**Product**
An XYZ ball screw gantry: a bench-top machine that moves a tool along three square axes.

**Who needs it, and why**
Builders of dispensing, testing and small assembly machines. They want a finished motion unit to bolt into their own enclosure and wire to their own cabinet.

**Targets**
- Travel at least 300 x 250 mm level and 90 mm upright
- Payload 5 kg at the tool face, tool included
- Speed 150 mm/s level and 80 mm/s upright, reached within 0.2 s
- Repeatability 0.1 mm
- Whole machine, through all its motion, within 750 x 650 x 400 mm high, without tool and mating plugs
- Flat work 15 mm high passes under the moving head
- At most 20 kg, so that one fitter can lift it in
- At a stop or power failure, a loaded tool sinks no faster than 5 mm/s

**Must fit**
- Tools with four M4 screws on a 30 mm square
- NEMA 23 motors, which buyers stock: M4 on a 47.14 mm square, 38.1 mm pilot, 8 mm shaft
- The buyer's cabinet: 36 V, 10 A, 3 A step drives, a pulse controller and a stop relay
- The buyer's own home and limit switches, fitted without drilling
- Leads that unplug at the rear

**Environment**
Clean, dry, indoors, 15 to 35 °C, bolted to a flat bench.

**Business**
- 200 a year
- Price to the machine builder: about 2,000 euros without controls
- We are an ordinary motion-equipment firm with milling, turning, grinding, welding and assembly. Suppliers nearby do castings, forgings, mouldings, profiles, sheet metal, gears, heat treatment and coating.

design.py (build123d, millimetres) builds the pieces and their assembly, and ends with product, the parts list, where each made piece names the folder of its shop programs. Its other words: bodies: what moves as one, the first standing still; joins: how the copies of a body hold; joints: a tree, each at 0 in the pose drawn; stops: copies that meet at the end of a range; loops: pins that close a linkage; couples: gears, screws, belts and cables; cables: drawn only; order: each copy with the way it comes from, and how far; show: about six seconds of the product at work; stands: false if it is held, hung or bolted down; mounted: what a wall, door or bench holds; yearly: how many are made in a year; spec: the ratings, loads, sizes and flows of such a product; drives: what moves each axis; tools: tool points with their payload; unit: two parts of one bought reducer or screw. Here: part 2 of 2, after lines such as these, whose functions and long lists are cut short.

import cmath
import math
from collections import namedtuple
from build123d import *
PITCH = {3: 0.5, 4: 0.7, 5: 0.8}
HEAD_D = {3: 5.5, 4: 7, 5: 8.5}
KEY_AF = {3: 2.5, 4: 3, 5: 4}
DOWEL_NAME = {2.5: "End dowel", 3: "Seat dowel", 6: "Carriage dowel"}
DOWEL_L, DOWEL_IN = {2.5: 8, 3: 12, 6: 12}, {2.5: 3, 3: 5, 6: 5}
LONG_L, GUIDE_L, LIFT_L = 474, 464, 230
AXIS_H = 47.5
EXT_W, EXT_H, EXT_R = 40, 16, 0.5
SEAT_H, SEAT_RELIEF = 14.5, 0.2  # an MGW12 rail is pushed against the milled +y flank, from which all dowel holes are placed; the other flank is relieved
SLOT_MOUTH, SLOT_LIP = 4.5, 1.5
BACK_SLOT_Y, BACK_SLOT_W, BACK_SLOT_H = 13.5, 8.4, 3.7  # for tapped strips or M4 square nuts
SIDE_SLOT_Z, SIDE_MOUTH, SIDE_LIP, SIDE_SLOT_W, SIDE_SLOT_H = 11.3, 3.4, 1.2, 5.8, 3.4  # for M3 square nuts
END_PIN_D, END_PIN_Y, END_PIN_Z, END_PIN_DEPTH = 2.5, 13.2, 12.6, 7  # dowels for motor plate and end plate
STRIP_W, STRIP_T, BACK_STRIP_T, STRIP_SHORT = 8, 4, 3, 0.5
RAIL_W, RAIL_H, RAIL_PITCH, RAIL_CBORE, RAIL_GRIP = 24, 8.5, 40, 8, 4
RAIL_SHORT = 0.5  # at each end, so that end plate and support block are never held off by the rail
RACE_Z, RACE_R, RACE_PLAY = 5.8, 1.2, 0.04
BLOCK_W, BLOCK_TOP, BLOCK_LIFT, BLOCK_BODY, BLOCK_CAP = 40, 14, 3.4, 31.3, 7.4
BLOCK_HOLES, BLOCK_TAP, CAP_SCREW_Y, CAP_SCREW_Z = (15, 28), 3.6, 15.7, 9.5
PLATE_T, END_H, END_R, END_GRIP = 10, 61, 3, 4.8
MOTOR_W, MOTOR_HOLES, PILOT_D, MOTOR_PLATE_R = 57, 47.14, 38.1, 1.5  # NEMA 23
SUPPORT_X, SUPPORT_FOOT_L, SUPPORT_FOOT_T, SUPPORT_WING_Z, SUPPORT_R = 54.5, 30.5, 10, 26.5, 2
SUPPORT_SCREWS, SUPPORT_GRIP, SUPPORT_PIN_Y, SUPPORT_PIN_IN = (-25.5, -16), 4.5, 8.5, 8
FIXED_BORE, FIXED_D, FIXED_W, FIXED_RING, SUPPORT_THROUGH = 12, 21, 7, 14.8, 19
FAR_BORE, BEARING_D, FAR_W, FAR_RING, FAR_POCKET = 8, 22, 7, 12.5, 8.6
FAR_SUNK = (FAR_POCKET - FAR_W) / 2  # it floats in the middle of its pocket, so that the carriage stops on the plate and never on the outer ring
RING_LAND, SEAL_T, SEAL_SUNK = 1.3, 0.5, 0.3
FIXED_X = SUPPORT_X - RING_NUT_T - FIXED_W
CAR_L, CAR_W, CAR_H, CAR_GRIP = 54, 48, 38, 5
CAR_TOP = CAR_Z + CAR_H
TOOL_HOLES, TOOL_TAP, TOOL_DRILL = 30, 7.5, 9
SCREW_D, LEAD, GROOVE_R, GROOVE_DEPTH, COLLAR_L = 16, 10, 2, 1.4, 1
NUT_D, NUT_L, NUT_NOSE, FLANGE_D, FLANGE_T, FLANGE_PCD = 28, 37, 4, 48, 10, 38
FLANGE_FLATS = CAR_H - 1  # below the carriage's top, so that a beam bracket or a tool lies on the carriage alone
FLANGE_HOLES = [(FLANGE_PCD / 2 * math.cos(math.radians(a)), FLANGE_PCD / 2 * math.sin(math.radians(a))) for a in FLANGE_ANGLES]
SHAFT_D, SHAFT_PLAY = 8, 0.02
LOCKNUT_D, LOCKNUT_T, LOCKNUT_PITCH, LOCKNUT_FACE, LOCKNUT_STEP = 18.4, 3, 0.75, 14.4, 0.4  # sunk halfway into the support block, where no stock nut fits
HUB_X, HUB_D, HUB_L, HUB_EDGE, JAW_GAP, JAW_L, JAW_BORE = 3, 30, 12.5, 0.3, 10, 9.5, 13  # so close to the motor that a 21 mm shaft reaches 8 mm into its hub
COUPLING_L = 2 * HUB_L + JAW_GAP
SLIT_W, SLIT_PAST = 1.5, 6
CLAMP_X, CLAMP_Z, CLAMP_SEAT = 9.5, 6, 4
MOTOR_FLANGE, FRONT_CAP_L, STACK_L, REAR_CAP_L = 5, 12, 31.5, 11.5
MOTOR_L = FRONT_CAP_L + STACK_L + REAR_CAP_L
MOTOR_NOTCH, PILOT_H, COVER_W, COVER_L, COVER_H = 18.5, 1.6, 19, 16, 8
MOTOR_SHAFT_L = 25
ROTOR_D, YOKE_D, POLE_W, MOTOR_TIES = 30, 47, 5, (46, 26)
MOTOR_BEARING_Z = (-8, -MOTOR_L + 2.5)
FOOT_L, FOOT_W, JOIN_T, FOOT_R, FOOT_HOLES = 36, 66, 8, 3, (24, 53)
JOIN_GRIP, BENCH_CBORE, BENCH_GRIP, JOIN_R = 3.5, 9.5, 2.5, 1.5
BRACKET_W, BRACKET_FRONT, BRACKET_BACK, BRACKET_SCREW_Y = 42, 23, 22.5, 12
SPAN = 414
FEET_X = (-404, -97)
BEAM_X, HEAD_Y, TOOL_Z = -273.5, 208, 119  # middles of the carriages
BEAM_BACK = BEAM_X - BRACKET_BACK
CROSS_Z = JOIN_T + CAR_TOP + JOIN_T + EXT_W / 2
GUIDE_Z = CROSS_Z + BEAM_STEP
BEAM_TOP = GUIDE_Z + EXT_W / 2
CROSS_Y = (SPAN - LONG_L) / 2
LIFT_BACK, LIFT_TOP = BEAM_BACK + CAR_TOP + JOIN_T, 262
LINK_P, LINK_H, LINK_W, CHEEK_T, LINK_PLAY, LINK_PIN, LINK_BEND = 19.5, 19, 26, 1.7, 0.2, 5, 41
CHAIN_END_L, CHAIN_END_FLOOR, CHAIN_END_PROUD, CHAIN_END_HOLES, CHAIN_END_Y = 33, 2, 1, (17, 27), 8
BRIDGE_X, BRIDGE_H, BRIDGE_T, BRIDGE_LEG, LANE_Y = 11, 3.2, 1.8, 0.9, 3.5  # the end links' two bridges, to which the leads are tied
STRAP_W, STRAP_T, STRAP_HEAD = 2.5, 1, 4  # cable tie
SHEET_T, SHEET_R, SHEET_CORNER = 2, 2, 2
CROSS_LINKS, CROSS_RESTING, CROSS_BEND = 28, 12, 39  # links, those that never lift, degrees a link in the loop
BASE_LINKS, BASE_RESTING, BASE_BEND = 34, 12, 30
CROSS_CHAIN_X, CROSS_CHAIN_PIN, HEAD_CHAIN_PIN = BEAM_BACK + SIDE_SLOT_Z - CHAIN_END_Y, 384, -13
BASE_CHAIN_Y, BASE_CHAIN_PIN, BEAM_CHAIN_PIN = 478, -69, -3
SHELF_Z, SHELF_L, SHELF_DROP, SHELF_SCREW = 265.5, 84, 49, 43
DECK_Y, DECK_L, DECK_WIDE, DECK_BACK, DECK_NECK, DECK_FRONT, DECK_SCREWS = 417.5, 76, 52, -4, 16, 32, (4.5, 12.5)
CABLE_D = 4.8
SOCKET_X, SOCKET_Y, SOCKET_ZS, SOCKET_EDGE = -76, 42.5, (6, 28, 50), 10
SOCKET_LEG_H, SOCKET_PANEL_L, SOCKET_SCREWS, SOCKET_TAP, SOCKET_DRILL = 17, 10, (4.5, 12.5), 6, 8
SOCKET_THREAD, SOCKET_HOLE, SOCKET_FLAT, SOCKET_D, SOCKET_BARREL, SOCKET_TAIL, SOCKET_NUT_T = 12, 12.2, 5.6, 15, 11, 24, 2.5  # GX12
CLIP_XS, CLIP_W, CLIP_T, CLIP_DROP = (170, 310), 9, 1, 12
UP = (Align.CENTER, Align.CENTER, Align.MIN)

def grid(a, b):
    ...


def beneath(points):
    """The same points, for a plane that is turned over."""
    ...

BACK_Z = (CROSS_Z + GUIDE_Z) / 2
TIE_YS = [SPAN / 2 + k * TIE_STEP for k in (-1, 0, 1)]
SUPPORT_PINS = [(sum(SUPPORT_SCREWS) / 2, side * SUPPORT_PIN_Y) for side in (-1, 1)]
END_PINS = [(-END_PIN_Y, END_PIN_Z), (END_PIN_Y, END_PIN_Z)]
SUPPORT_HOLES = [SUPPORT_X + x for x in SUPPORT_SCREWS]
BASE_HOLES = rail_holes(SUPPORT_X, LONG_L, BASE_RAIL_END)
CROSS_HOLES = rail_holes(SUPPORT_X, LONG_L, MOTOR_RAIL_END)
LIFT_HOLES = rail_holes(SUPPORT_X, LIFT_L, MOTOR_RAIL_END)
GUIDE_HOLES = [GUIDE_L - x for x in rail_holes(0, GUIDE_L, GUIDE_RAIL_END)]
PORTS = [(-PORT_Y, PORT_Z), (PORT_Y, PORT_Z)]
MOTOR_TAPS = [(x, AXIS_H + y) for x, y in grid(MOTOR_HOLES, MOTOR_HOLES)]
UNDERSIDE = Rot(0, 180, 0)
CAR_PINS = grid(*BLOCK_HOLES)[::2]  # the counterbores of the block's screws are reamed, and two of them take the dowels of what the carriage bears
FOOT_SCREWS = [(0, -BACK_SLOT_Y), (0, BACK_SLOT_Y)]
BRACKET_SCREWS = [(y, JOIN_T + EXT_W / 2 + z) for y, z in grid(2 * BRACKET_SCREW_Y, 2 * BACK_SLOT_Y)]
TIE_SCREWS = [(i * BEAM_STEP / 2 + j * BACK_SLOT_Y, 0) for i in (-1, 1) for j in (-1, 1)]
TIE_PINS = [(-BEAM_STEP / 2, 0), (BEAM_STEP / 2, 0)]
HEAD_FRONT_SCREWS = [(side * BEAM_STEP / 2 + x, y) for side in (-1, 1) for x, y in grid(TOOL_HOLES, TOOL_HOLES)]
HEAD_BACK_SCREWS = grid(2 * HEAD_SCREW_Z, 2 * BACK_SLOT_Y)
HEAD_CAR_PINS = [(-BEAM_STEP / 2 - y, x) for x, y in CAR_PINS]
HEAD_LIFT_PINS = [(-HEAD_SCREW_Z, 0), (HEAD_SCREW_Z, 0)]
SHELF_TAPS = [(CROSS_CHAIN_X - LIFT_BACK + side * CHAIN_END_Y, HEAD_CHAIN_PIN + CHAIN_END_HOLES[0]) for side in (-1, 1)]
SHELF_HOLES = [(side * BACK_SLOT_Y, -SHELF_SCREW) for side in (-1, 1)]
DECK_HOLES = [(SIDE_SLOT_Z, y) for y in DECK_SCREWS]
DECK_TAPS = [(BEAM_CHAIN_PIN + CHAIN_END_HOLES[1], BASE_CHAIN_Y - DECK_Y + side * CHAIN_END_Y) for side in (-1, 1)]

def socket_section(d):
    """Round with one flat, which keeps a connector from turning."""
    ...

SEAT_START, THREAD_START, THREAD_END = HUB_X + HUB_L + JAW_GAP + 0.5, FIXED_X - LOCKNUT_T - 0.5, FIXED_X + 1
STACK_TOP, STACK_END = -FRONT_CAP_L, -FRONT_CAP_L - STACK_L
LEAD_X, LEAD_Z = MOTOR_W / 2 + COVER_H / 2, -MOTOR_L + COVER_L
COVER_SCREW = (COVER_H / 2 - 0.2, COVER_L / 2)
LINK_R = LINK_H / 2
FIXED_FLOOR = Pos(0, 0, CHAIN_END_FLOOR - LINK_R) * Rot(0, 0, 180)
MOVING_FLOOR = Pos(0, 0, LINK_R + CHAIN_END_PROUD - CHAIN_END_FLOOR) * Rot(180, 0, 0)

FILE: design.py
def socket(poles):
    """GX12 panel connector: its flange bears on z = 0, the keyed mouth is up and the lead's clamp down."""
    barrel, r, mouth = socket_section(SOCKET_THREAD), SOCKET_D / 2, 7
    with BuildPart() as p:
        with BuildSketch(Plane.XZ):
            Polygon((0, 0), (0, 6 - SOCKET_TAIL), (CABLE_D / 2, 6 - SOCKET_TAIL), (CABLE_D / 2, -SOCKET_TAIL), (4, -SOCKET_TAIL), (5.5, 8 - SOCKET_TAIL), (5.5, -2), (r, -2), (r, 0), align=None)
        revolve(axis=Axis.Z)
        extrude(barrel, SOCKET_BARREL)
        with Locations((0, 0, SOCKET_BARREL)):
            Hole(4.6, mouth)
        with Locations((0, 0, SOCKET_BARREL - mouth)):
            with PolarLocations(2.5, poles, start_angle=180 / poles):
                Cylinder(0.5, mouth - 2, align=UP)
            with Locations((4.4, 0)):
                Box(1.4, 1.4, mouth, align=UP)
    return p.part


def make_four_pole_socket():
    return socket(4)


def make_five_pole_socket():
    return socket(5)


def make_six_pole_socket():
    return socket(6)


def make_socket_nut():
    with BuildPart() as p:
        with BuildSketch():
            RegularPolygon(SOCKET_D / 2, 6, major_radius=False, rotation=30)
            Circle(SOCKET_THREAD / 2, mode=Mode.SUBTRACT)
        extrude(amount=SOCKET_NUT_T)
    return p.part


# ---------------------------------------------------------------- bought: screws, nuts and dowels
def socket_screw(d, length, head, af, depth):
    tip = 0.12 * d
    with BuildPart() as p:
        with BuildSketch(Plane.XZ):
            Polygon((0, -length), (d / 2 - tip, -length), (d / 2, tip - length), (d / 2, 0), *head, (0, head[-1][1]), align=None)
        revolve(axis=Axis.Z)
        with BuildSketch(Plane.XY.offset(head[-1][1])):
            RegularPolygon(af / 2, 6, major_radius=False)
        extrude(amount=-depth, mode=Mode.SUBTRACT)
    return p.part


def cap_screw(d, length):
    r = HEAD_D[d] / 2
    return socket_screw(d, length, [(r, 0), (r, 0.9 * d), (r - 0.09 * d, d)], KEY_AF[d], 0.55 * d)


def make_screw_m3x6():
    return cap_screw(3, 6)


def make_screw_m3x8():
    return cap_screw(3, 8)


def make_screw_m4x8():
    return cap_screw(4, 8)


def make_screw_m4x10():
    return cap_screw(4, 10)


def make_screw_m4x12():
    return cap_screw(4, 12)


def make_screw_m4x14():
    return cap_screw(4, 14)


def make_screw_m5x16():
    return cap_screw(5, 16)


def make_button_screw_m4x6():
    return socket_screw(4, 6, [(3.8, 0), (3.8, 0.33), (3.45, 0.9), (2.6, 1.7), (1.6, 2.2)], 2.5, 1.3)


SQUARE_NUT = {3: (5.5, 2.4), 4: (7, 3.2)}


def square_nut(d):
    af, t = SQUARE_NUT[d]
    with BuildPart() as p:
        Box(af, af, t, align=UP)
        chamfer(p.faces().sort_by(Axis.Z)[-1].edges(), 0.3)
        Hole(d / 2)
    return p.part


def make_slot_nut_m3():
    return square_nut(3)


def make_slot_nut_m4():
    return square_nut(4)


def dowel(d):
    with BuildPart() as p:
        Cylinder(d / 2, DOWEL_L[d], align=UP)
        chamfer(p.edges().filter_by(GeomType.CIRCLE), d / 10)
    return p.part


def make_end_dowel():
    return dowel(END_PIN_D)


def make_seat_dowel():
    return dowel(3)


def make_carriage_dowel():
    return dowel(6)


# ---------------------------------------------------------------- where everything stands
Module = namedtuple("Module", "name frame length car holes fixed slide kind spin lead")
BASE_START = -PLATE_T - LONG_L
NEAR = Module("near", Pos(BASE_START, 0, JOIN_T), LONG_L, BEAM_X - BASE_START, BASE_HOLES, "base", "beam", "Base", 35, 0)
FAR = NEAR._replace(name="far", frame=Pos(BASE_START, SPAN, JOIN_T))
CROSS = Module("cross", Plane((BEAM_BACK, CROSS_Y + LONG_L, CROSS_Z), (0, -1, 0), (1, 0, 0)).location, LONG_L, CROSS_Y + LONG_L - HEAD_Y, CROSS_HOLES, "beam", "head", "Cross", 325, -90)
LIFT = Module("lift", Plane((LIFT_BACK, HEAD_Y, LIFT_TOP), (0, 0, -1), (1, 0, 0)).location, LIFT_L, LIFT_TOP - TOOL_Z, LIFT_HOLES, "head", "tool", "Lift", 225, 0)
GUIDE = Module("guide", Plane((BEAM_BACK, CROSS_Y, GUIDE_Z), (0, 1, 0), (1, 0, 0)).location, GUIDE_L, HEAD_Y - CROSS_Y, GUIDE_HOLES, "beam", "head", "Guide", 0, 0)
DRIVEN = (NEAR, FAR, CROSS, LIFT)

PLACES, BODIES = {}, {"base": []}


def put(piece, body, *places):
    """Notes where copies of a piece stand and what they move with, and gives their names."""
    known = PLACES.setdefault(piece, [])
    names = [f"{piece}-{len(known) + k + 1}" for k in range(len(places))]
    known.extend(places)
    BODIES.setdefault(body, []).extend(names)
    return names


def point(frame, *at):
    return [round(v, 3) for v in (frame * Pos(*at)).position]


def way(frame, *direction):
    return [round(v, 5) for v in (frame * Pos(*direction)).position - frame.position]


def step(names, frame=Pos(), direction=(0, 0, 1), travel=40):
    return {"put": names, "from": way(frame, *direction), "travel": travel}


def screws(piece, body, frame, points, grip, travel=40):
    """The step that drives screws into the xy plane of a frame, their heads so far above it."""
    return step(put(piece, body, *[frame * Pos(x, y, grip) for x, y in points]), frame, (0, 0, 1), travel)


FORWARD, BACKWARD = (1, 0, 0), (-1, 0, 0)
NUT_STEP = SQUARE_NUT[3][0]


def nut_row(start, count):
    return [start + NUT_STEP * (k + 0.5) for k in range(count)]


SPARE_NUTS = {  # they lie in a side slot of every driven module, for the buyer's home and limit switches
    "near": (-1, nut_row(0, 3) + nut_row(LONG_L - 5 * NUT_STEP, 5)),
    "far": (-1, nut_row(30, 4)),
    "cross": (1, nut_row(60, 2) + nut_row(400, 2)),  # in the lower slot
    "lift": (-1, nut_row(LIFT_L - 5 * NUT_STEP, 5)),
}
SIDE_NUTS = {  # in the other side slot, for the cable clips, and for the cross chain and the chain deck
    "far": CLIP_XS,
    "guide": [CROSS_CHAIN_PIN + x - CROSS_Y for x in CHAIN_END_HOLES] + [DECK_Y + y - CROSS_Y for y in DECK_SCREWS],
}
ORDER, JOINS, PARTS = [], [], {}


def group(name, *steps):
    ORDER.append({"group": name, "steps": list(steps)})
    return ["@" + name]


def dowelled(name, frame, *sets):
    """A piece with its dowels pressed in, built aside. Each set: diameter, the face they stand out of, places in it, and the depth if it isn't the usual one."""
    body = next(b for b, copies in BODIES.items() if name[0] in copies)
    steps = [{"put": name}]
    for d, face, points, *depth in sets:
        pins = put(DOWEL_NAME[d], body, *[frame * face * Pos(x, y, -(depth or [DOWEL_IN[d]])[0]) for x, y in points])
        JOINS.extend([pin, name[0], "press"] for pin in pins)
        steps.append(step(pins, frame * face, travel=20))
    return group(name[0] + " with dowels", *steps)


def end_plate(m, frame):
    return put("End plate", m.fixed, frame), screws("Screw M5x16", m.fixed, frame * UNDERSIDE, PORTS, END_GRIP)


def back_steps(m):
    """What goes into the back slots: tapped strips, or under a base module two nuts for each foot, which is screwed to them at once."""
    f, out, steps = m.frame, m.length + 10, []
    if m.kind != "Base":
        return [step(put(m.kind + " back strip", m.fixed, *[f * Pos(0, side * BACK_SLOT_Y, SLOT_LIP) for side in (-1, 1)]), f, FORWARD, out)]
    for x in FEET_X:
        at = f * Pos(x - BASE_START, 0, 0)
        steps += [step(put("Slot nut M4", m.fixed, *[at * Pos(0, y, SLOT_LIP) for _, y in FOOT_SCREWS]), f, FORWARD, 10 - x),
                  step(put("Foot", m.fixed, at * Pos(0, 0, -JOIN_T)), direction=(0, 0, -1)), screws("Screw M4x8", m.fixed, at * UNDERSIDE, FOOT_SCREWS, JOIN_GRIP)]
    return steps


def track_steps(m):
    """The extrusion with its strips, its nuts and its rail."""
    f, out = m.frame, m.length + 10
    steps = [{"put": put({"Base": "Long", "Cross": "Long"}.get(m.kind, m.kind) + " extrusion", m.fixed, f)}, *back_steps(m)]
    steps.append(step(put(m.kind + " nut strip", m.fixed, f * Pos(0, 0, SEAT_H - SLOT_LIP - STRIP_T)), f, FORWARD, out))
    PARTS[m.name] = {"extrusion": steps[0]["put"][0], "spare nuts": [], "side nuts": []}
    for kind, (side, along), z in (("spare nuts", SPARE_NUTS.get(m.name, (1, [])), SIDE_SLOT_Z - (SIDE_SLOT_W - NUT_STEP) / 2), ("side nuts", (1, SIDE_NUTS.get(m.name, [])), SIDE_SLOT_Z)):
        for x in sorted(along):
            nut = put("Slot nut M3", m.fixed, f * Pos(x, side * (EXT_W / 2 - SIDE_LIP), z) * Rot(90 * side, 0, 0))
            PARTS[m.name][kind] += nut
            steps.append(step(nut, f, FORWARD, out - x))
    steps.append(step(put(m.kind + " rail", m.fixed, f * Pos(0, 0, SEAT_H)), f))
    steps.append(screws("Screw M4x10", m.fixed, f * Pos(0, 0, SEAT_H), [(x, 0) for x in m.holes], RAIL_GRIP))
    return steps


def slider_steps(m):
    """The carriage on its guide block, with its shoulder against the reference edge."""
    at = m.frame * Pos(m.car, 0, SEAT_H)
    block = put("Guide block", m.slide, at) + put("Block cap", m.slide, *[at * Rot(0, 0, a) * Pos(BLOCK_BODY / 2, 0, 0) for a in (0, 180)])
    carriage = put("Carriage", m.slide, m.frame * Pos(m.car, 0, AXIS_H))
    PARTS[m.name]["carriage"] = carriage[0]
    return [{"put": block}, step(carriage, at), screws("Screw M3x8", m.slide, at * Pos(0, 0, BLOCK_TOP), grid(*BLOCK_HOLES), CAR_GRIP, 50)]


def axis_frame(m):
    """z along the screw, from the motor plate."""
    return m.frame * Pos(0, 0, AXIS_H) * Rot(0, 90, 0)


def motor_frame(m):
    return axis_frame(m) * Pos(0, 0, -PLATE_T) * Rot(0, 0, m.lead)


def far_end(m):
    return m.frame * Plane((m.length, 0, 0), (0, -1, 0), BACKWARD).location


def bearing(kind, m, x, width):
    """Outer ring, inner ring and both seals."""
    at = axis_frame(m) * Pos(0, 0, x)
    rings = put(kind + " outer ring", m.fixed, at) + put(kind + " inner ring", m.name + " screw", at)
    return rings + put(kind + " seal", m.fixed, at * Pos(0, 0, SEAL_SUNK), at * Pos(0, 0, width - SEAL_SUNK - SEAL_T))


def driven_module(m):
    f, axis, rotor = m.frame, axis_frame(m), m.name + " screw"
    spun, motor = axis * Rot(0, 0, m.spin), motor_frame(m)
    track, slider = track_steps(m), slider_steps(m)

    flange = f * Plane((m.car - CAR_L / 2, 0, AXIS_H), (0, 1, 0), FORWARD).location
    screw = put("Lift ball screw" if m is LIFT else "Long ball screw", rotor, axis)
    nut = put("Ball nut", m.slide, flange)
    flange_screws = screws("Screw M5x16", m.slide, flange * UNDERSIDE, FLANGE_HOLES, FLANGE_T)
    far = bearing("Far", m, m.length + FAR_SUNK, FAR_W)  # pressed on by a sleeve on its inner ring, with the screw standing on its drive end
    slider = group(m.name + " slider", *slider, step(screw + nut, f, BACKWARD, m.length - m.car + 50), flange_screws, step(far, f, FORWARD, 20))

    support, fixed = put("Support block", m.fixed, f * Pos(SUPPORT_X, 0, 0)), bearing("Fixed", m, FIXED_X, FIXED_W)
    ring_nut = put("Ring nut", m.fixed, axis * Pos(0, 0, FIXED_X + FIXED_W))
    support_group = dowelled(support, f * Pos(SUPPORT_X, 0, SEAT_H), (3, UNDERSIDE, beneath(SUPPORT_PINS), SUPPORT_PIN_IN))
    support_group = group(m.name + " support", {"put": support_group}, step(fixed, f, FORWARD, 20), step(ring_nut, f, FORWARD, 20))
    support_screws = screws("Screw M4x10", m.fixed, f * Pos(0, 0, SEAT_H), [(x, 0) for x in SUPPORT_HOLES], SUPPORT_GRIP, 60)
    locknut = put("Locknut", rotor, axis * Pos(0, 0, FIXED_X - LOCKNUT_T))

    end, end_screws = end_plate(m, far_end(m))
    end_group = dowelled(end, far_end(m), (END_PIN_D, Pos(), END_PINS))

    hub_frames = [spun * Pos(0, 0, HUB_X), spun * Pos(0, 0, HUB_X + COUPLING_L) * Rot(0, 180, 0)]
    hubs = put("Coupling hub", rotor, *hub_frames)
    spider = put("Spider", rotor, spun * Pos(0, 0, HUB_X + COUPLING_L / 2))
    clamps = [screws("Screw M4x12", rotor, h * Pos(CLAMP_X, 0, CLAMP_Z) * Rot(-90, 0, 0), [(0, 0)], CLAMP_SEAT, 25) for h in hub_frames]
    coupling = group(m.name + " coupling", {"put": hubs + spider}, *clamps)  # it goes on slack; once the motor is on, each clamp screw is turned upward and tightened

    face = f * Plane((-PLATE_T, 0, 0), (0, -1, 0), BACKWARD).location
    plate = dowelled(put("Motor plate", m.fixed, face), face, (END_PIN_D, Pos(0, 0, -PLATE_T) * UNDERSIDE, END_PINS))
    plate_screws = screws("Screw M5x16", m.fixed, face, PORTS, END_GRIP - PLATE_T)
    stator, shaft = put("Motor stator", m.fixed, motor * Pos(0, 0, STACK_TOP)), put("Motor rotor", rotor, spun * Pos(0, 0, -PLATE_T))
    rear = motor * Pos(0, 0, -MOTOR_L)
    unit = stator + shaft + put("Motor front cap", m.fixed, motor) + put("Motor winding", m.fixed, motor * Pos(0, 0, STACK_TOP)) + put("Motor rear cap", m.fixed, rear)
    unit += put("Motor lead cover", m.fixed, rear * Pos(MOTOR_W / 2, 0, 0)) + put("Motor bearing", m.fixed, *[motor * Pos(0, 0, z) for z in MOTOR_BEARING_Z])
    unit += put("Motor wave washer", m.fixed, rear * Pos(0, 0, 2)) + put("Motor tie screw", m.fixed, *[rear * Pos(x, y, 3.2) * UNDERSIDE for x, y in grid(*MOTOR_TIES)])
    unit += put("Motor cover screw", m.fixed, rear * Pos(MOTOR_W / 2 + COVER_SCREW[0], -COVER_W / 2, COVER_SCREW[1]) * Rot(90, 0, 0))
    motor_screws = screws("Screw M4x14", m.fixed, face, MOTOR_TAPS, MOTOR_FLANGE, 70)

    JOINS.extend([[far[1], screw[0], "press"], [hubs[0], shaft[0], "clamp"], [hubs[1], screw[0], "clamp"]])
    PARTS[m.name].update(screw=screw[0], nut=nut[0], support=support[0], end=end[0], flange_screw=flange_screws["put"][1], motor=[stator[0], shaft[0]])
    # The dowels place support block, end plate and motor plate, and the far bearing floats. The flange screws go in slack: once the end plate is on,
    # the carriage is run up to the support block, where the screw centres the nut, and they are tightened a key's length from there.
    return group(m.name + " module", *track, step(support_group, f), support_screws, step(slider, f, FORWARD, m.length), step(locknut, f, BACKWARD, 30), step(end_group, f, FORWARD, 20), end_screws,
                 step(coupling, f, BACKWARD, 50), step(plate, f, BACKWARD, 20), plate_screws, step(unit, f, BACKWARD, 40), motor_screws)


def guide_beam(m):
    steps = track_steps(m) + [step(group("follower", *slider_steps(m)), m.frame, FORWARD, m.length)]
    for frame in (far_end(m), m.frame * Plane((0, 0, 0), (0, 1, 0), FORWARD).location):
        plate, fixing = end_plate(m, frame)
        steps += [step(plate, frame, (0, 0, -1), 20), fixing]
    return group("guide beam", *steps)


def chain_headings(links, bend, end):
    """How a chain lies whose last pin is at end, a complex number in its plane: flat, then bent tightly, then in an even arc."""
    def headings(start, knee):
        top = start + knee / bend
        return [min(max(k + 0.5 - start, 0) * bend, knee + max(k + 0.5 - top, 0) * (180 - knee) / (links - top)) for k in range(links)]

    def miss(start, knee):
        return sum(cmath.rect(LINK_P, math.radians(h)) for h in headings(start, knee)) - end

    start, knee, d = (links + end.real / LINK_P) / 2 - 3, 130, 1e-5
    for _ in range(40):
        off = miss(start, knee)
        by_start, by_knee = (miss(start + d, knee) - off) / d, (miss(start, knee + d) - off) / d
        gain = 0.6 / (by_start.conjugate() * by_knee).imag
        start, knee = start - gain * (off.conjugate() * by_knee).imag, knee - gain * (by_start.conjugate() * off).imag
    return headings(start, knee)


def chain_bends(chain, travel=0):
    headings = chain_headings(chain.links, chain.bend, chain.end - travel)
    return [b - a for a, b in zip([0] + headings, headings)]


Chain = namedtuple("Chain", "name axis frame links resting bend end fixed moving closing")
CROSS_CHAIN = Chain("cross chain", "y", Plane((CROSS_CHAIN_X, CROSS_CHAIN_PIN, BEAM_TOP + LINK_R), (0, -1, 0), (0, 0, 1)).location, CROSS_LINKS, CROSS_RESTING, CROSS_BEND,
                    complex(CROSS_CHAIN_PIN - HEAD_Y - HEAD_CHAIN_PIN, SHELF_Z + CHAIN_END_PROUD - BEAM_TOP), "beam", "head", (18, 24))
BASE_CHAIN = Chain("base chain", "x", Plane((BASE_CHAIN_PIN, BASE_CHAIN_Y, LINK_R), BACKWARD, (0, 0, 1)).location, BASE_LINKS, BASE_RESTING, BASE_BEND,
                   complex(BASE_CHAIN_PIN - BEAM_BACK - BEAM_CHAIN_PIN, BEAM_TOP + SHEET_T + CHAIN_END_PROUD), "base", "beam", (20, 27))
CHAIN_JOINTS, CHAIN_LOOPS = [], []
LEAD_LIFT = BRIDGE_H + CABLE_D / 2


def drag_chain(chain):
    """Lays a chain, and gives the steps that clip it together and a way through it for the leads, from tie bridge to tie bridge."""
    at, body, axis = chain.frame, chain.fixed, way(chain.frame, 0, -1, 0)
    copies, route = put("Chain fixed end", body, at), [(body, at * Pos(-BRIDGE_X, 0, FIXED_FLOOR.position.Z + LEAD_LIFT))]
    for k, bend in enumerate(chain_bends(chain)):
        at = at * Rot(0, -bend, 0)
        if k >= chain.resting:
            link = f"{chain.name} link {k + 1}"
            CHAIN_JOINTS.append({"name": link, "type": "hinge", "on": body, "moves": link, "at": point(at, 0, 0, 0), "axis": axis, "range": [round(-bend, 2) - 0.01, round(LINK_BEND - bend, 2)], "limp": True})
            body = link
        copies += put("Chain link", body, at)
        if k < chain.resting:  # these links hinge on their pins like the others, but never lift within the travel
            JOINS.append([copies[-1], copies[-2], "linked"])
        if k >= chain.resting - 1:
            route.append((body, at * Pos(LINK_P / 2, 0, 0)))
        at = at * Pos(LINK_P, 0, 0)
    last = chain.frame * Pos(chain.end.real, 0, chain.end.imag) * Rot(0, -180, 0)
    CHAIN_LOOPS.append({"between": [body, chain.moving], "at": point(last, 0, 0, 0), "axis": axis})
    copies += put("Chain moving end", chain.moving, last)
    # The cheeks of each link spring open and snap over the pins of the next one
    return [step(copies[:1], travel=30)] + [{"put": [name], "in_place": "opened"} for name in copies[1:]], route + [(chain.moving, last * Pos(BRIDGE_X, 0, MOVING_FLOOR.position.Z - LEAD_LIFT))]


def show(*targets):
    moves, here = [], (0, 0, 0)
    for *there, seconds in targets:
        count = max(1, math.ceil(max(abs(there[0] - here[0]), abs(there[1] - here[1])) / 12))
        for k in range(1, count + 1):
            move = {name: round(a + (b - a) * k / count, 2) for name, a, b in zip("xyz", here, there)}
            for chain in (CROSS_CHAIN, BASE_CHAIN):
                turns = zip(chain_bends(chain), chain_bends(chain, move[chain.axis]))
                move.update({f"{chain.name} link {i + 1}": round(b - a, 2) for i, (a, b) in enumerate(turns) if i >= chain.resting and i not in chain.closing})
            moves.append({"move": move, "seconds": round(seconds / count, 3), "steady": count > 1})
        here = there
    return moves


near_module, far_module, cross_module, lift_module = [driven_module(m) for m in DRIVEN]

beam_steps = [{"put": cross_module}, step(guide_beam(GUIDE), direction=FORWARD, travel=100)]
for y in TIE_YS:
    tie = Plane((BEAM_BACK, y, BACK_Z), (0, 0, 1), BACKWARD).location
    beam_steps += [step(dowelled(put("Tie plate", "beam", tie), tie, (3, UNDERSIDE, TIE_PINS)), tie), screws("Screw M4x8", "beam", tie, TIE_SCREWS, JOIN_GRIP)]
beam = group("beam", *beam_steps)

seats = [Pos(BEAM_X, y, JOIN_T + CAR_TOP) for y in (0, SPAN)]
brackets = [dowelled(put("Beam bracket", "beam", seat), seat, (6, UNDERSIDE, beneath(CAR_PINS))) for seat in seats]
head_plate = Plane((BEAM_BACK + CAR_TOP, HEAD_Y, BACK_Z), (0, 0, 1), FORWARD).location
head_group = dowelled(put("Head plate", "head", head_plate), head_plate, (6, UNDERSIDE, beneath(HEAD_CAR_PINS)), (3, Pos(0, 0, JOIN_T), HEAD_LIFT_PINS))

ORDER += [{"put": near_module}, step(far_module, travel=100)]
for seat, bracket in zip(seats, brackets):
    ORDER += [step(bracket), screws("Screw M4x10", "beam", seat, grid(TOOL_HOLES, TOOL_HOLES), JOIN_GRIP, 60)]
ORDER.append(step(beam, travel=100))
for y in (0, SPAN):
    ORDER.append(screws("Screw M4x8", "beam", Plane((BEAM_BACK, y, JOIN_T + CAR_TOP), (0, -1, 0), BACKWARD).location, BRACKET_SCREWS, JOIN_GRIP))
ORDER += [step(head_group, head_plate), screws("Screw M4x10", "head", head_plate, HEAD_FRONT_SCREWS, JOIN_GRIP), step(lift_module, head_plate, travel=100),
          screws("Screw M4x8", "head", head_plate * Pos(0, 0, JOIN_T) * UNDERSIDE, HEAD_BACK_SCREWS, JOIN_GRIP, 20)]

shelf, deck = Pos(LIFT_BACK, HEAD_Y, SHELF_Z), Pos(BEAM_BACK, DECK_Y, BEAM_TOP)
ORDER += [step(put("Chain shelf", "head", shelf), direction=BACKWARD), screws("Button screw M4x6", "head", shelf * Plane((0, 0, 0), (0, -1, 0), BACKWARD).location, SHELF_HOLES, SHEET_T),
          step(put("Chain deck", "beam", deck)), screws("Screw M3x6", "beam", deck, DECK_HOLES, SHEET_T)]

(cross_chain, cross_route), (base_chain, base_route) = drag_chain(CROSS_CHAIN), drag_chain(BASE_CHAIN)
ORDER += [*cross_chain, screws("Screw M3x6", "beam", CROSS_CHAIN.frame * Pos(0, 0, -LINK_R), [(-x, CHAIN_END_Y) for x in CHAIN_END_HOLES], CHAIN_END_FLOOR),
          screws("Screw M3x6", "head", shelf, SHELF_TAPS, CHAIN_END_FLOOR), *base_chain, screws("Screw M3x6", "beam", deck * Pos(0, 0, SHEET_T), DECK_TAPS, CHAIN_END_FLOOR)]
JOINS += [[nut, PARTS[name]["extrusion"], "rests"] for name in ("near", "far", "cross") for nut in PARTS[name]["spare nuts"]]
JOINS += [[nut, below, "rests"] for nut, below in zip(PARTS["lift"]["spare nuts"], PARTS["lift"]["spare nuts"][1:] + [PARTS["lift"]["end"]])]

# The x leads end in four-pole connectors, the y lead in a five-pole one and the z lead in a six-pole one, so that y and z can't be swapped; the near plate's two free holes are for the buyer's switch leads
OUTWARD = Rot(-90, 0, 0)
for m, kinds in ((NEAR, ["Four"]), (FAR, ["Four", "Five", "Six"])):
    leg = m.frame * Pos(-PLATE_T / 2, MOTOR_W / 2, 0) * OUTWARD
    ORDER += [step(put("Socket plate", "base", m.frame), leg, travel=20), screws("Screw M3x6", "base", leg, [(0, -z) for z in SOCKET_SCREWS], SHEET_T, 20)]
    for kind, z in zip(kinds, SOCKET_ZS):
        at = m.frame * Plane((SOCKET_X + SHEET_T, SOCKET_Y, z), (0, 1, 0), BACKWARD).location
        ORDER += [step(put(kind + " pole socket", "base", at), at, (0, 0, -1), 15), step(put("Socket nut", "base", at * Pos(0, 0, SHEET_T)), at, travel=20)]
for x in CLIP_XS:
    at = FAR.frame * Plane((x, EXT_W / 2, SIDE_SLOT_Z), BACKWARD, (0, 1, 0)).location
    ORDER += [step(put("Cable clip", "base", at), at, travel=15), screws("Screw M3x6", "base", at, [(0, 0)], 2 * CLIP_T, 15)]

# Each moving lead is tied to a bridge in the end links
for (body, at), end, lanes in ((cross_route[0], cross_chain[0], [1]), (cross_route[-1], cross_chain[-1], [1]), (base_route[0], base_chain[0], [-1, 1]), (base_route[-1], base_chain[-1], [-1])):
    for lane in lanes:
        strap = put("Cable tie", body, Pos((at * Pos(0, lane * LANE_Y, 0)).position) * Rot(0, 0, 90 * (end in cross_chain)))
        ORDER.append({"put": strap, "in_place": "tied"})
        JOINS.append([strap[0], end["put"][0], "tie"])


def through(body, frame, at=(0, 0, 0), direction=(0, 0, 1)):
    return [body, point(frame, *at), way(frame, *direction)]


def from_motor(m):
    return [through(m.fixed, motor_frame(m), (LEAD_X, 0, LEAD_Z - 4))]


def down_chain(route, lane):
    return [through(body, at, (0, lane * LANE_Y, 0), BACKWARD) for body, at in reversed(route)]


def along_base(m, *points):
    return [through("base", m.frame, at, direction) for at, direction in points]


def into_socket(z):
    return (SOCKET_X + SHEET_T + SOCKET_TAIL - 3, SOCKET_Y, z), BACKWARD


BENCH = CABLE_D / 2 + 0.2 - JOIN_T


def base_lead(m):
    """Down under the motor plate, round on the bench and back to its connector."""
    r = SOCKET_Y / 2
    return from_motor(m) + along_base(m, ((-PLATE_T + 2, 0, BENCH), FORWARD), ((r - PLATE_T + 2, r, BENCH), (0, 1, 0)), ((-PLATE_T + 2, SOCKET_Y, BENCH), BACKWARD), into_socket(SOCKET_ZS[0]))


def to_socket(lane, z):
    """Out of the base chain's fixed end, round toward the far module, past its feet and through both clips to the rear."""
    x, y, r = BASE_CHAIN_PIN + CHAIN_END_L - BASE_START - 4, BASE_CHAIN_Y - SPAN - lane * LANE_Y, 17.5 - 0.85 * lane * LANE_Y
    bend = [((x, y, -0.4), FORWARD), ((x + r, y - r, -3), (0, -1, 0)), ((x, y - 2 * r, BENCH), BACKWARD)]
    past_foot = [[((foot - BASE_START + d, FOOT_W / 2 + 6 + lane * 2.5, BENCH), BACKWARD) for d in (FOOT_L / 2, -FOOT_L / 2)] for foot in FEET_X]
    clips = [((at, EXT_W / 2 + CLIP_T + CABLE_D + lane * CABLE_D / 2, SIDE_SLOT_Z - CLIP_DROP), BACKWARD) for at in reversed(CLIP_XS)]
    return along_base(FAR, *bend, *past_foot[1], *clips, *past_foot[0], into_socket(z))


def cross_lead():
    arc = [["beam", [-246, 477, 156], [-0.2, 0, 1]], ["beam", [-267, 481.5, 182], [-1, 0, 0.25]]]
    return from_motor(CROSS) + arc + down_chain(base_route, -1) + to_socket(-1, SOCKET_ZS[1])


def lift_lead():
    """Through the cross chain, up over the beam's end, and down between two round-edged bars into the base chain. Tied before and after, it doesn't slide on them."""
    head = [["head", [-224, 210, 293], [-1, 0.35, -0.25]], ["head", [-264, 243, 286], [-1, 0.3, -0.15]], ["head", [-288, 226, 278], [-0.2, -1, -0.35]]]
    over = [["beam", [-290, 415, 188], [-0.1, 1, 0.55]], ["beam", [-301, 455, 202], [-0.4, 1, 0.05]]]
    down = [[base_route[-2][0], [-318.5, 473.5, 193.5], [-0.7, 0.15, -0.7]]]
    return from_motor(LIFT) + head + down_chain(cross_route, 1) + over + down + down_chain(base_route[:-3], 1) + to_socket(1, SOCKET_ZS[2])


CABLE_WAYS = [base_lead(NEAR), base_lead(FAR), cross_lead(), lift_lead()]

if __name__ == "__main__":
    def copies(name):
        piece = globals()["make_" + name.lower().replace(" ", "_")]()
        return [at * piece for at in PLACES[name]]

    assembly = Compound(children=[
        *copies("Long extrusion"),  # Long extrusion
        *copies("Guide extrusion"),  # Guide extrusion
        *copies("Lift extrusion"),  # Lift extrusion
        *copies("Base nut strip"),  # Base nut strip
        *copies("Cross nut strip"),  # Cross nut strip
        *copies("Guide nut strip"),  # Guide nut strip
        *copies("Lift nut strip"),  # Lift nut strip
        *copies("Cross back strip"),  # Cross back strip
        *copies("Guide back strip"),  # Guide back strip
        *copies("Lift back strip"),  # Lift back strip
        *copies("End plate"),  # End plate
        *copies("Motor plate"),  # Motor plate
        *copies("Support block"),  # Support block
        *copies("Carriage"),  # Carriage
        *copies("Foot"),  # Foot
        *copies("Beam bracket"),  # Beam bracket
        *copies("Tie plate"),  # Tie plate
        *copies("Head plate"),  # Head plate
        *copies("Chain shelf"),  # Chain shelf
        *copies("Chain deck"),  # Chain deck
        *copies("Socket plate"),  # Socket plate
        *copies("Coupling hub"),  # Coupling hub
        *copies("Spider"),  # Spider
        *copies("Locknut"),  # Locknut
        *copies("Ring nut"),  # Ring nut
        *copies("Long ball screw"),  # Long ball screw
        *copies("Lift ball screw"),  # Lift ball screw
        *copies("Ball nut"),  # Ball nut
        *copies("Base rail"),  # Base rail
        *copies("Cross rail"),  # Cross rail
        *copies("Guide rail"),  # Guide rail
        *copies("Lift rail"),  # Lift rail
        *copies("Guide block"),  # Guide block
        *copies("Block cap"),  # Block cap
        *copies("Fixed outer ring"),  # Fixed outer ring
        *copies("Fixed inner ring"),  # Fixed inner ring
        *copies("Fixed seal"),  # Fixed seal
        *copies("Far outer ring"),  # Far outer ring
        *copies("Far inner ring"),  # Far inner ring
        *copies("Far seal"),  # Far seal
        *copies("Motor front cap"),  # Motor front cap
        *copies("Motor stator"),  # Motor stator
        *copies("Motor winding"),  # Motor winding
        *copies("Motor rear cap"),  # Motor rear cap
        *copies("Motor lead cover"),  # Motor lead cover
        *copies("Motor cover screw"),  # Motor cover screw
        *copies("Motor rotor"),  # Motor rotor
        *copies("Motor bearing"),  # Motor bearing
        *copies("Motor wave washer"),  # Motor wave washer
        *copies("Motor tie screw"),  # Motor tie screw
        *copies("Chain link"),  # Chain link
        *copies("Chain fixed end"),  # Chain fixed end
        *copies("Chain moving end"),  # Chain moving end
        *copies("Cable tie"),  # Cable tie
        *copies("Cable clip"),  # Cable clip
        *copies("Four pole socket"),  # Four pole socket
        *copies("Five pole socket"),  # Five pole socket
        *copies("Six pole socket"),  # Six pole socket
        *copies("Socket nut"),  # Socket nut
        *copies("Screw M3x6"),  # Screw M3x6
        *copies("Screw M3x8"),  # Screw M3x8
        *copies("Screw M4x8"),  # Screw M4x8
        *copies("Screw M4x10"),  # Screw M4x10
        *copies("Screw M4x12"),  # Screw M4x12
        *copies("Screw M4x14"),  # Screw M4x14
        *copies("Screw M5x16"),  # Screw M5x16
        *copies("Button screw M4x6"),  # Button screw M4x6
        *copies("Slot nut M3"),  # Slot nut M3
        *copies("Slot nut M4"),  # Slot nut M4
        *copies("End dowel"),  # End dowel
        *copies("Seat dowel"),  # Seat dowel
        *copies("Carriage dowel"),  # Carriage dowel
    ])

BLACK, BRIGHT = "black anodised", "aluminium"
MOTOR = f"NEMA 23 stepper motor 57 x 55, 1.8 deg, 2.8 A, 0.9 ohm, 1.2 N m, shaft {SHAFT_D} x {MOTOR_SHAFT_L} with flat"
COUPLING = f"clamping jaw coupling D{HUB_D} L{COUPLING_L:g}, bores {SHAFT_D} and {SHAFT_D}"
FIXED_BEARING = f"double-row angular contact ball bearing 3801-2RS, {FIXED_BORE} x {FIXED_D} x {FIXED_W}"
FAR_BEARING = f"deep groove ball bearing 608-2RS, {FAR_BORE} x {BEARING_D} x {FAR_W}"
BALL_SCREW = f"ball screw 1610 C7 with flanged nut; ends machined and flange flats cut from 40 to {FLANGE_FLATS} to order"
BLOCK = "linear guide block MGW12C"
CHAIN = "drag chain 15 x 19 R28 with end links"
HOLDING = 0.9 * 2 * math.pi * 1200 / LEAD  # N of one screw at the motor's holding torque
TO_SUPPORT = SUPPORT_X + 5 + FLANGE_T + CAR_L / 2  # the flange screws' heads meet the support block


def made(name, material, finish, **more):
    return {name: {"folder": name.lower().replace(" ", "_"), "material": material, "finish": finish, **more}}


def bought(name, finish, material, grams, **more):
    return {"bought": name, "finish": finish, "material": material, "grams": grams, **more}


def thread(male, d, pitch, start, end):
    return {"male": male, "d": d, "pitch": pitch, "from": list(start), "to": list(end)}


LOCK_THREAD = [thread(True, FIXED_BORE, LOCKNUT_PITCH, (0, 0, THREAD_START), (0, 0, THREAD_END))]
X_RANGE = [TO_SUPPORT - NEAR.car, LONG_L - CAR_L / 2 - NEAR.car]
Y_RANGE = [BRACKET_W / 2 + CAR_L / 2 - HEAD_Y, CROSS.car - TO_SUPPORT]
Z_RANGE = [LIFT.car + CAR_L / 2 - LIFT_L, LIFT.car - TO_SUPPORT]
SLIDE_OF = {"near": ("x", -1), "far": ("x", -1), "cross": ("y", 1), "lift": ("z", 1)}

product = {
    "name": "XYZ ball screw gantry",
    "yearly": 200,
    "pieces": {
        **{k: v for n in ("Long", "Guide", "Lift") for k, v in made(n + " extrusion", "aluminium 6063-T6", BRIGHT).items()},
        **{k: v for n in ("Base", "Cross", "Guide", "Lift") for k, v in made(n + " nut strip", "mild steel S235", "zinc steel").items()},
        **{k: v for n in ("Cross", "Guide", "Lift") for k, v in made(n + " back strip", "mild steel S235", "zinc steel").items()},
        **{k: v for n in ("End plate", "Motor plate", "Support block", "Carriage", "Foot", "Beam bracket", "Tie plate", "Head plate") for k, v in made(n, "aluminium 6061-T6", BLACK).items()},
        **made("Chain shelf", "steel DC01", "black paint"),
        **made("Chain deck", "stainless steel 304", "stainless steel"),
        **made("Socket plate", "steel DC01", "black paint"),
        **made("Locknut", "free-cutting steel 11SMnPb30", "blackened steel"),
        **made("Ring nut", "free-cutting steel 11SMnPb30", "zinc steel"),
        "Coupling hub": bought(COUPLING, BRIGHT, "aluminium", 26, threads=[thread(False, 4, PITCH[4], (CLAMP_X, -SLIT_W / 2, CLAMP_Z), (CLAMP_X, 3.5 - HUB_D / 2, CLAMP_Z))]),
        "Spider": bought(COUPLING, "#e8603c plastic", "TPU", 3),
        "Long ball screw": bought(BALL_SCREW, "chrome", "steel", 570, threads=LOCK_THREAD),
        "Lift ball screw": bought(BALL_SCREW, "chrome", "steel", 245, threads=LOCK_THREAD),
        "Ball nut": bought(BALL_SCREW, "steel", "steel", 200),
        **{n + " rail": bought(f"linear guide rail MGW12 x {length - 2 * RAIL_SHORT:g}", "stainless steel", "steel", round(1.49 * length)) for n, length in (("Base", LONG_L - SUPPORT_X), ("Cross", LONG_L - SUPPORT_X), ("Guide", GUIDE_L), ("Lift", LIFT_L - SUPPORT_X))},
        "Guide block": bought(BLOCK, "steel", "steel", 67, threads=[thread(False, 3, PITCH[3], (x, y, BLOCK_TOP), (x, y, BLOCK_TOP - BLOCK_TAP)) for x, y in grid(*BLOCK_HOLES)]),
        "Block cap": bought(BLOCK, "black plastic", "acetal (POM)", 2),
        "Fixed outer ring": bought(FIXED_BEARING, "steel", "steel", 5.5),
        "Fixed inner ring": bought(FIXED_BEARING, "steel", "steel", 2.5),
        "Fixed seal": bought(FIXED_BEARING, "black rubber", "rubber NBR", 0.1),
        "Far outer ring": bought(FAR_BEARING, "steel", "steel", 8),
        "Far inner ring": bought(FAR_BEARING, "steel", "steel", 3.5),
        "Far seal": bought(FAR_BEARING, "black rubber", "rubber NBR", 0.2),
        "Motor front cap": bought(MOTOR, "#b8323f paint", "aluminium", 65),
        "Motor stator": bought(MOTOR, "black paint", "steel", 270),
        "Motor winding": bought(MOTOR, "copper", "copper", 85),
        "Motor rear cap": bought(MOTOR, "#b8323f paint", "aluminium", 55),
        "Motor lead cover": bought(MOTOR, "black plastic", "PA6", 3),
        "Motor cover screw": bought(MOTOR, "zinc steel", "steel", 0.4),
        "Motor rotor": bought(MOTOR, "steel", "steel", 170),
        "Motor bearing": bought(MOTOR, "steel", "steel", 11),
        "Motor wave washer": bought(MOTOR, "steel", "steel", 0.5),
        "Motor tie screw": bought(MOTOR, "steel", "steel", 2.5),
        "Chain link": bought(CHAIN, "black plastic", "PA6-GF30", 3.5),
        "Chain fixed end": bought(CHAIN, "black plastic", "PA6-GF30", 5),
        "Chain moving end": bought(CHAIN, "black plastic", "PA6-GF30", 5),
        "Cable tie": bought(f"cable tie {STRAP_W} x 100", "black plastic", "PA6", 0.1),
        "Cable clip": bought("nylon P-clip 9.5 for an M3 screw", "black plastic", "PA6", 0.6),
        **{f"{word} pole socket": bought(f"GX12 keyed panel connector with cable clamp, {poles} poles, 5 A", "chrome", "zinc", 9, threads=[thread(True, SOCKET_THREAD, 1, (0, 0, 0), (0, 0, SOCKET_BARREL))])
           for word, poles in (("Four", 4), ("Five", 5), ("Six", 6))},
        "Socket nut": bought("panel nut M12 x 1", "chrome", "brass", 1.7, threads=[thread(False, SOCKET_THREAD, 1, (0, 0, 0), (0, 0, SOCKET_NUT_T))]),
        **{DOWEL_NAME[d]: {"bought": f"ISO2338 {d}x{length}"} for d, length in DOWEL_L.items()},
        **{name: {"bought": "ISO4762 " + name.split()[1], "finish": "stainless steel"} for name in PLACES if name.startswith("Screw")},
        "Button screw M4x6": {"bought": "ISO7380 M4x6", "finish": "stainless steel"},
        **{f"Slot nut M{d}": bought(f"square nut M{d}", "zinc steel", "steel", {3: 0.4, 4: 0.9}[d], threads=[thread(False, d, PITCH[d], (0, 0, 0), (0, 0, t))]) for d, (_, t) in SQUARE_NUT.items()},
    },
    "bodies": BODIES,
    "joins": JOINS,  # locknuts, ring nuts and all screws also take thread locker
    "joints": [
        {"name": "x", "type": "slide", "on": "base", "moves": "beam", "at": point(NEAR.frame, NEAR.car, 0, SEAT_H + RACE_Z), "axis": [1, 0, 0], "range": X_RANGE},
        {"name": "y", "type": "slide", "on": "beam", "moves": "head", "at": point(CROSS.frame, CROSS.car, 0, SEAT_H + RACE_Z), "axis": [0, 1, 0], "range": Y_RANGE},
        {"name": "z", "type": "slide", "on": "head", "moves": "tool", "at": point(LIFT.frame, LIFT.car, 0, SEAT_H + RACE_Z), "axis": [0, 0, 1], "range": Z_RANGE},
        *[{"name": m.name + " screw", "type": "hinge", "on": m.fixed, "moves": m.name + " screw", "at": point(m.frame, FIXED_X + FIXED_W / 2, 0, AXIS_H), "axis": way(m.frame, *FORWARD)} for m in DRIVEN],
        *CHAIN_JOINTS,
    ],
    "loops": CHAIN_LOOPS,
    "couples": [{"follows": m.name + " screw", "drive": SLIDE_OF[m.name][0], "ratio": SLIDE_OF[m.name][1] * 360 / LEAD, "between": [PARTS[m.name]["screw"], PARTS[m.name]["nut"]], "unit": True} for m in DRIVEN],
    "stops": [
        {"joint": "x", "at": X_RANGE[0], "between": [PARTS["near"]["flange_screw"], PARTS["near"]["support"]]},
        {"joint": "x", "at": X_RANGE[1], "between": [PARTS["near"]["carriage"], PARTS["near"]["end"]]},
        {"joint": "y", "at": Y_RANGE[0], "between": [PARTS["cross"]["carriage"], "Beam bracket-1"]},
        {"joint": "y", "at": Y_RANGE[1], "between": [PARTS["cross"]["flange_screw"], PARTS["cross"]["support"]]},
        {"joint": "z", "at": Z_RANGE[0], "between": [PARTS["lift"]["carriage"], PARTS["lift"]["end"]]},
        {"joint": "z", "at": Z_RANGE[1], "between": [PARTS["lift"]["flange_screw"], PARTS["lift"]["support"]]},
    ],
    # A running stepper gives about half of its holding torque. The x axis has two motors.
    # The holding brake that z must get isn't drawn yet: so far the motors' current holds each axis, and without it the stop relay brakes z through the motor's own windings.
    "drives": [
        {"joint": "x", "by": PARTS["near"]["motor"], "rated": round(HOLDING / 2), "peak": round(HOLDING), "speed": 150, "brake": False},
        {"joint": "x", "by": PARTS["far"]["motor"], "rated": round(HOLDING / 2), "peak": round(HOLDING), "speed": 150, "brake": False},
        {"joint": "y", "by": PARTS["cross"]["motor"], "rated": round(HOLDING / 2), "peak": round(HOLDING), "speed": 150, "brake": False},
        {"joint": "z", "by": PARTS["lift"]["motor"], "rated": round(HOLDING / 2), "peak": round(HOLDING), "speed": 80, "brake": False},
    ],
    "tools": [{"on": PARTS["lift"]["carriage"], "at": point(LIFT.frame, LIFT.car, 0, CAR_TOP), "payload_kg": 5}],
    # Supply: one rail, 36 V 10 A, from the buyer's cabinet, which also holds the pulse controller and the stop relay.
    # At a stop or a power failure that relay drops: it cuts the rail, and its back contacts short both phases of the z motor. Shorted, the motor
    # resists with 0.09 N m for each rad/s (0.36 N m at most) against the 0.07 N m of a 5 kg tool, which so creeps down at about 1 mm/s while its plug is in.
    # Near and far x motors: drivers 1 and 2 (3 A), by leads 1 and 2, each to the connector beside it. They take the same pulses, but home one by one to square the beam.
    # y motor: driver 3 (3 A), by lead 3, through the base chain. z motor: driver 4 (3 A), by lead 4, through both chains. Both end on the far socket plate.
    # Each lead is chain cable for a bend radius of 5 diameters (the chains give 6), with four cores of 0.5 mm2 (A+, A-, B+, B-) for 2.8 A, and ends in a keyed 5 A connector.
    # It is gripped in its motor's cover, at each end link that it passes and in its connector. There is no encoder; the buyer's switches go on the spare nuts.
    "cables": [{"d": CABLE_D, "finish": "black rubber", "through": points} for points in CABLE_WAYS],
    "order": ORDER,
    "show": show((100, -70, 30, 0.9), (100, -70, -55, 1.2), (100, 85, -55, 1.2), (-30, 85, -55, 1.0), (-30, 85, 30, 1.2), (0, 0, 0, 0.8)),
    "stands": False,
    "mounted": [f"Foot-{k + 1}" for k in range(4)] + base_chain[0]["put"],  # by the buyer's M5 and M3 bench screws
    "spec": {"grams": 14000, "volts": 36, "mates": [[PARTS["lift"]["carriage"], f"holes {TOOL_HOLES}"], ["Motor plate-1", "NEMA 23"]]},
}
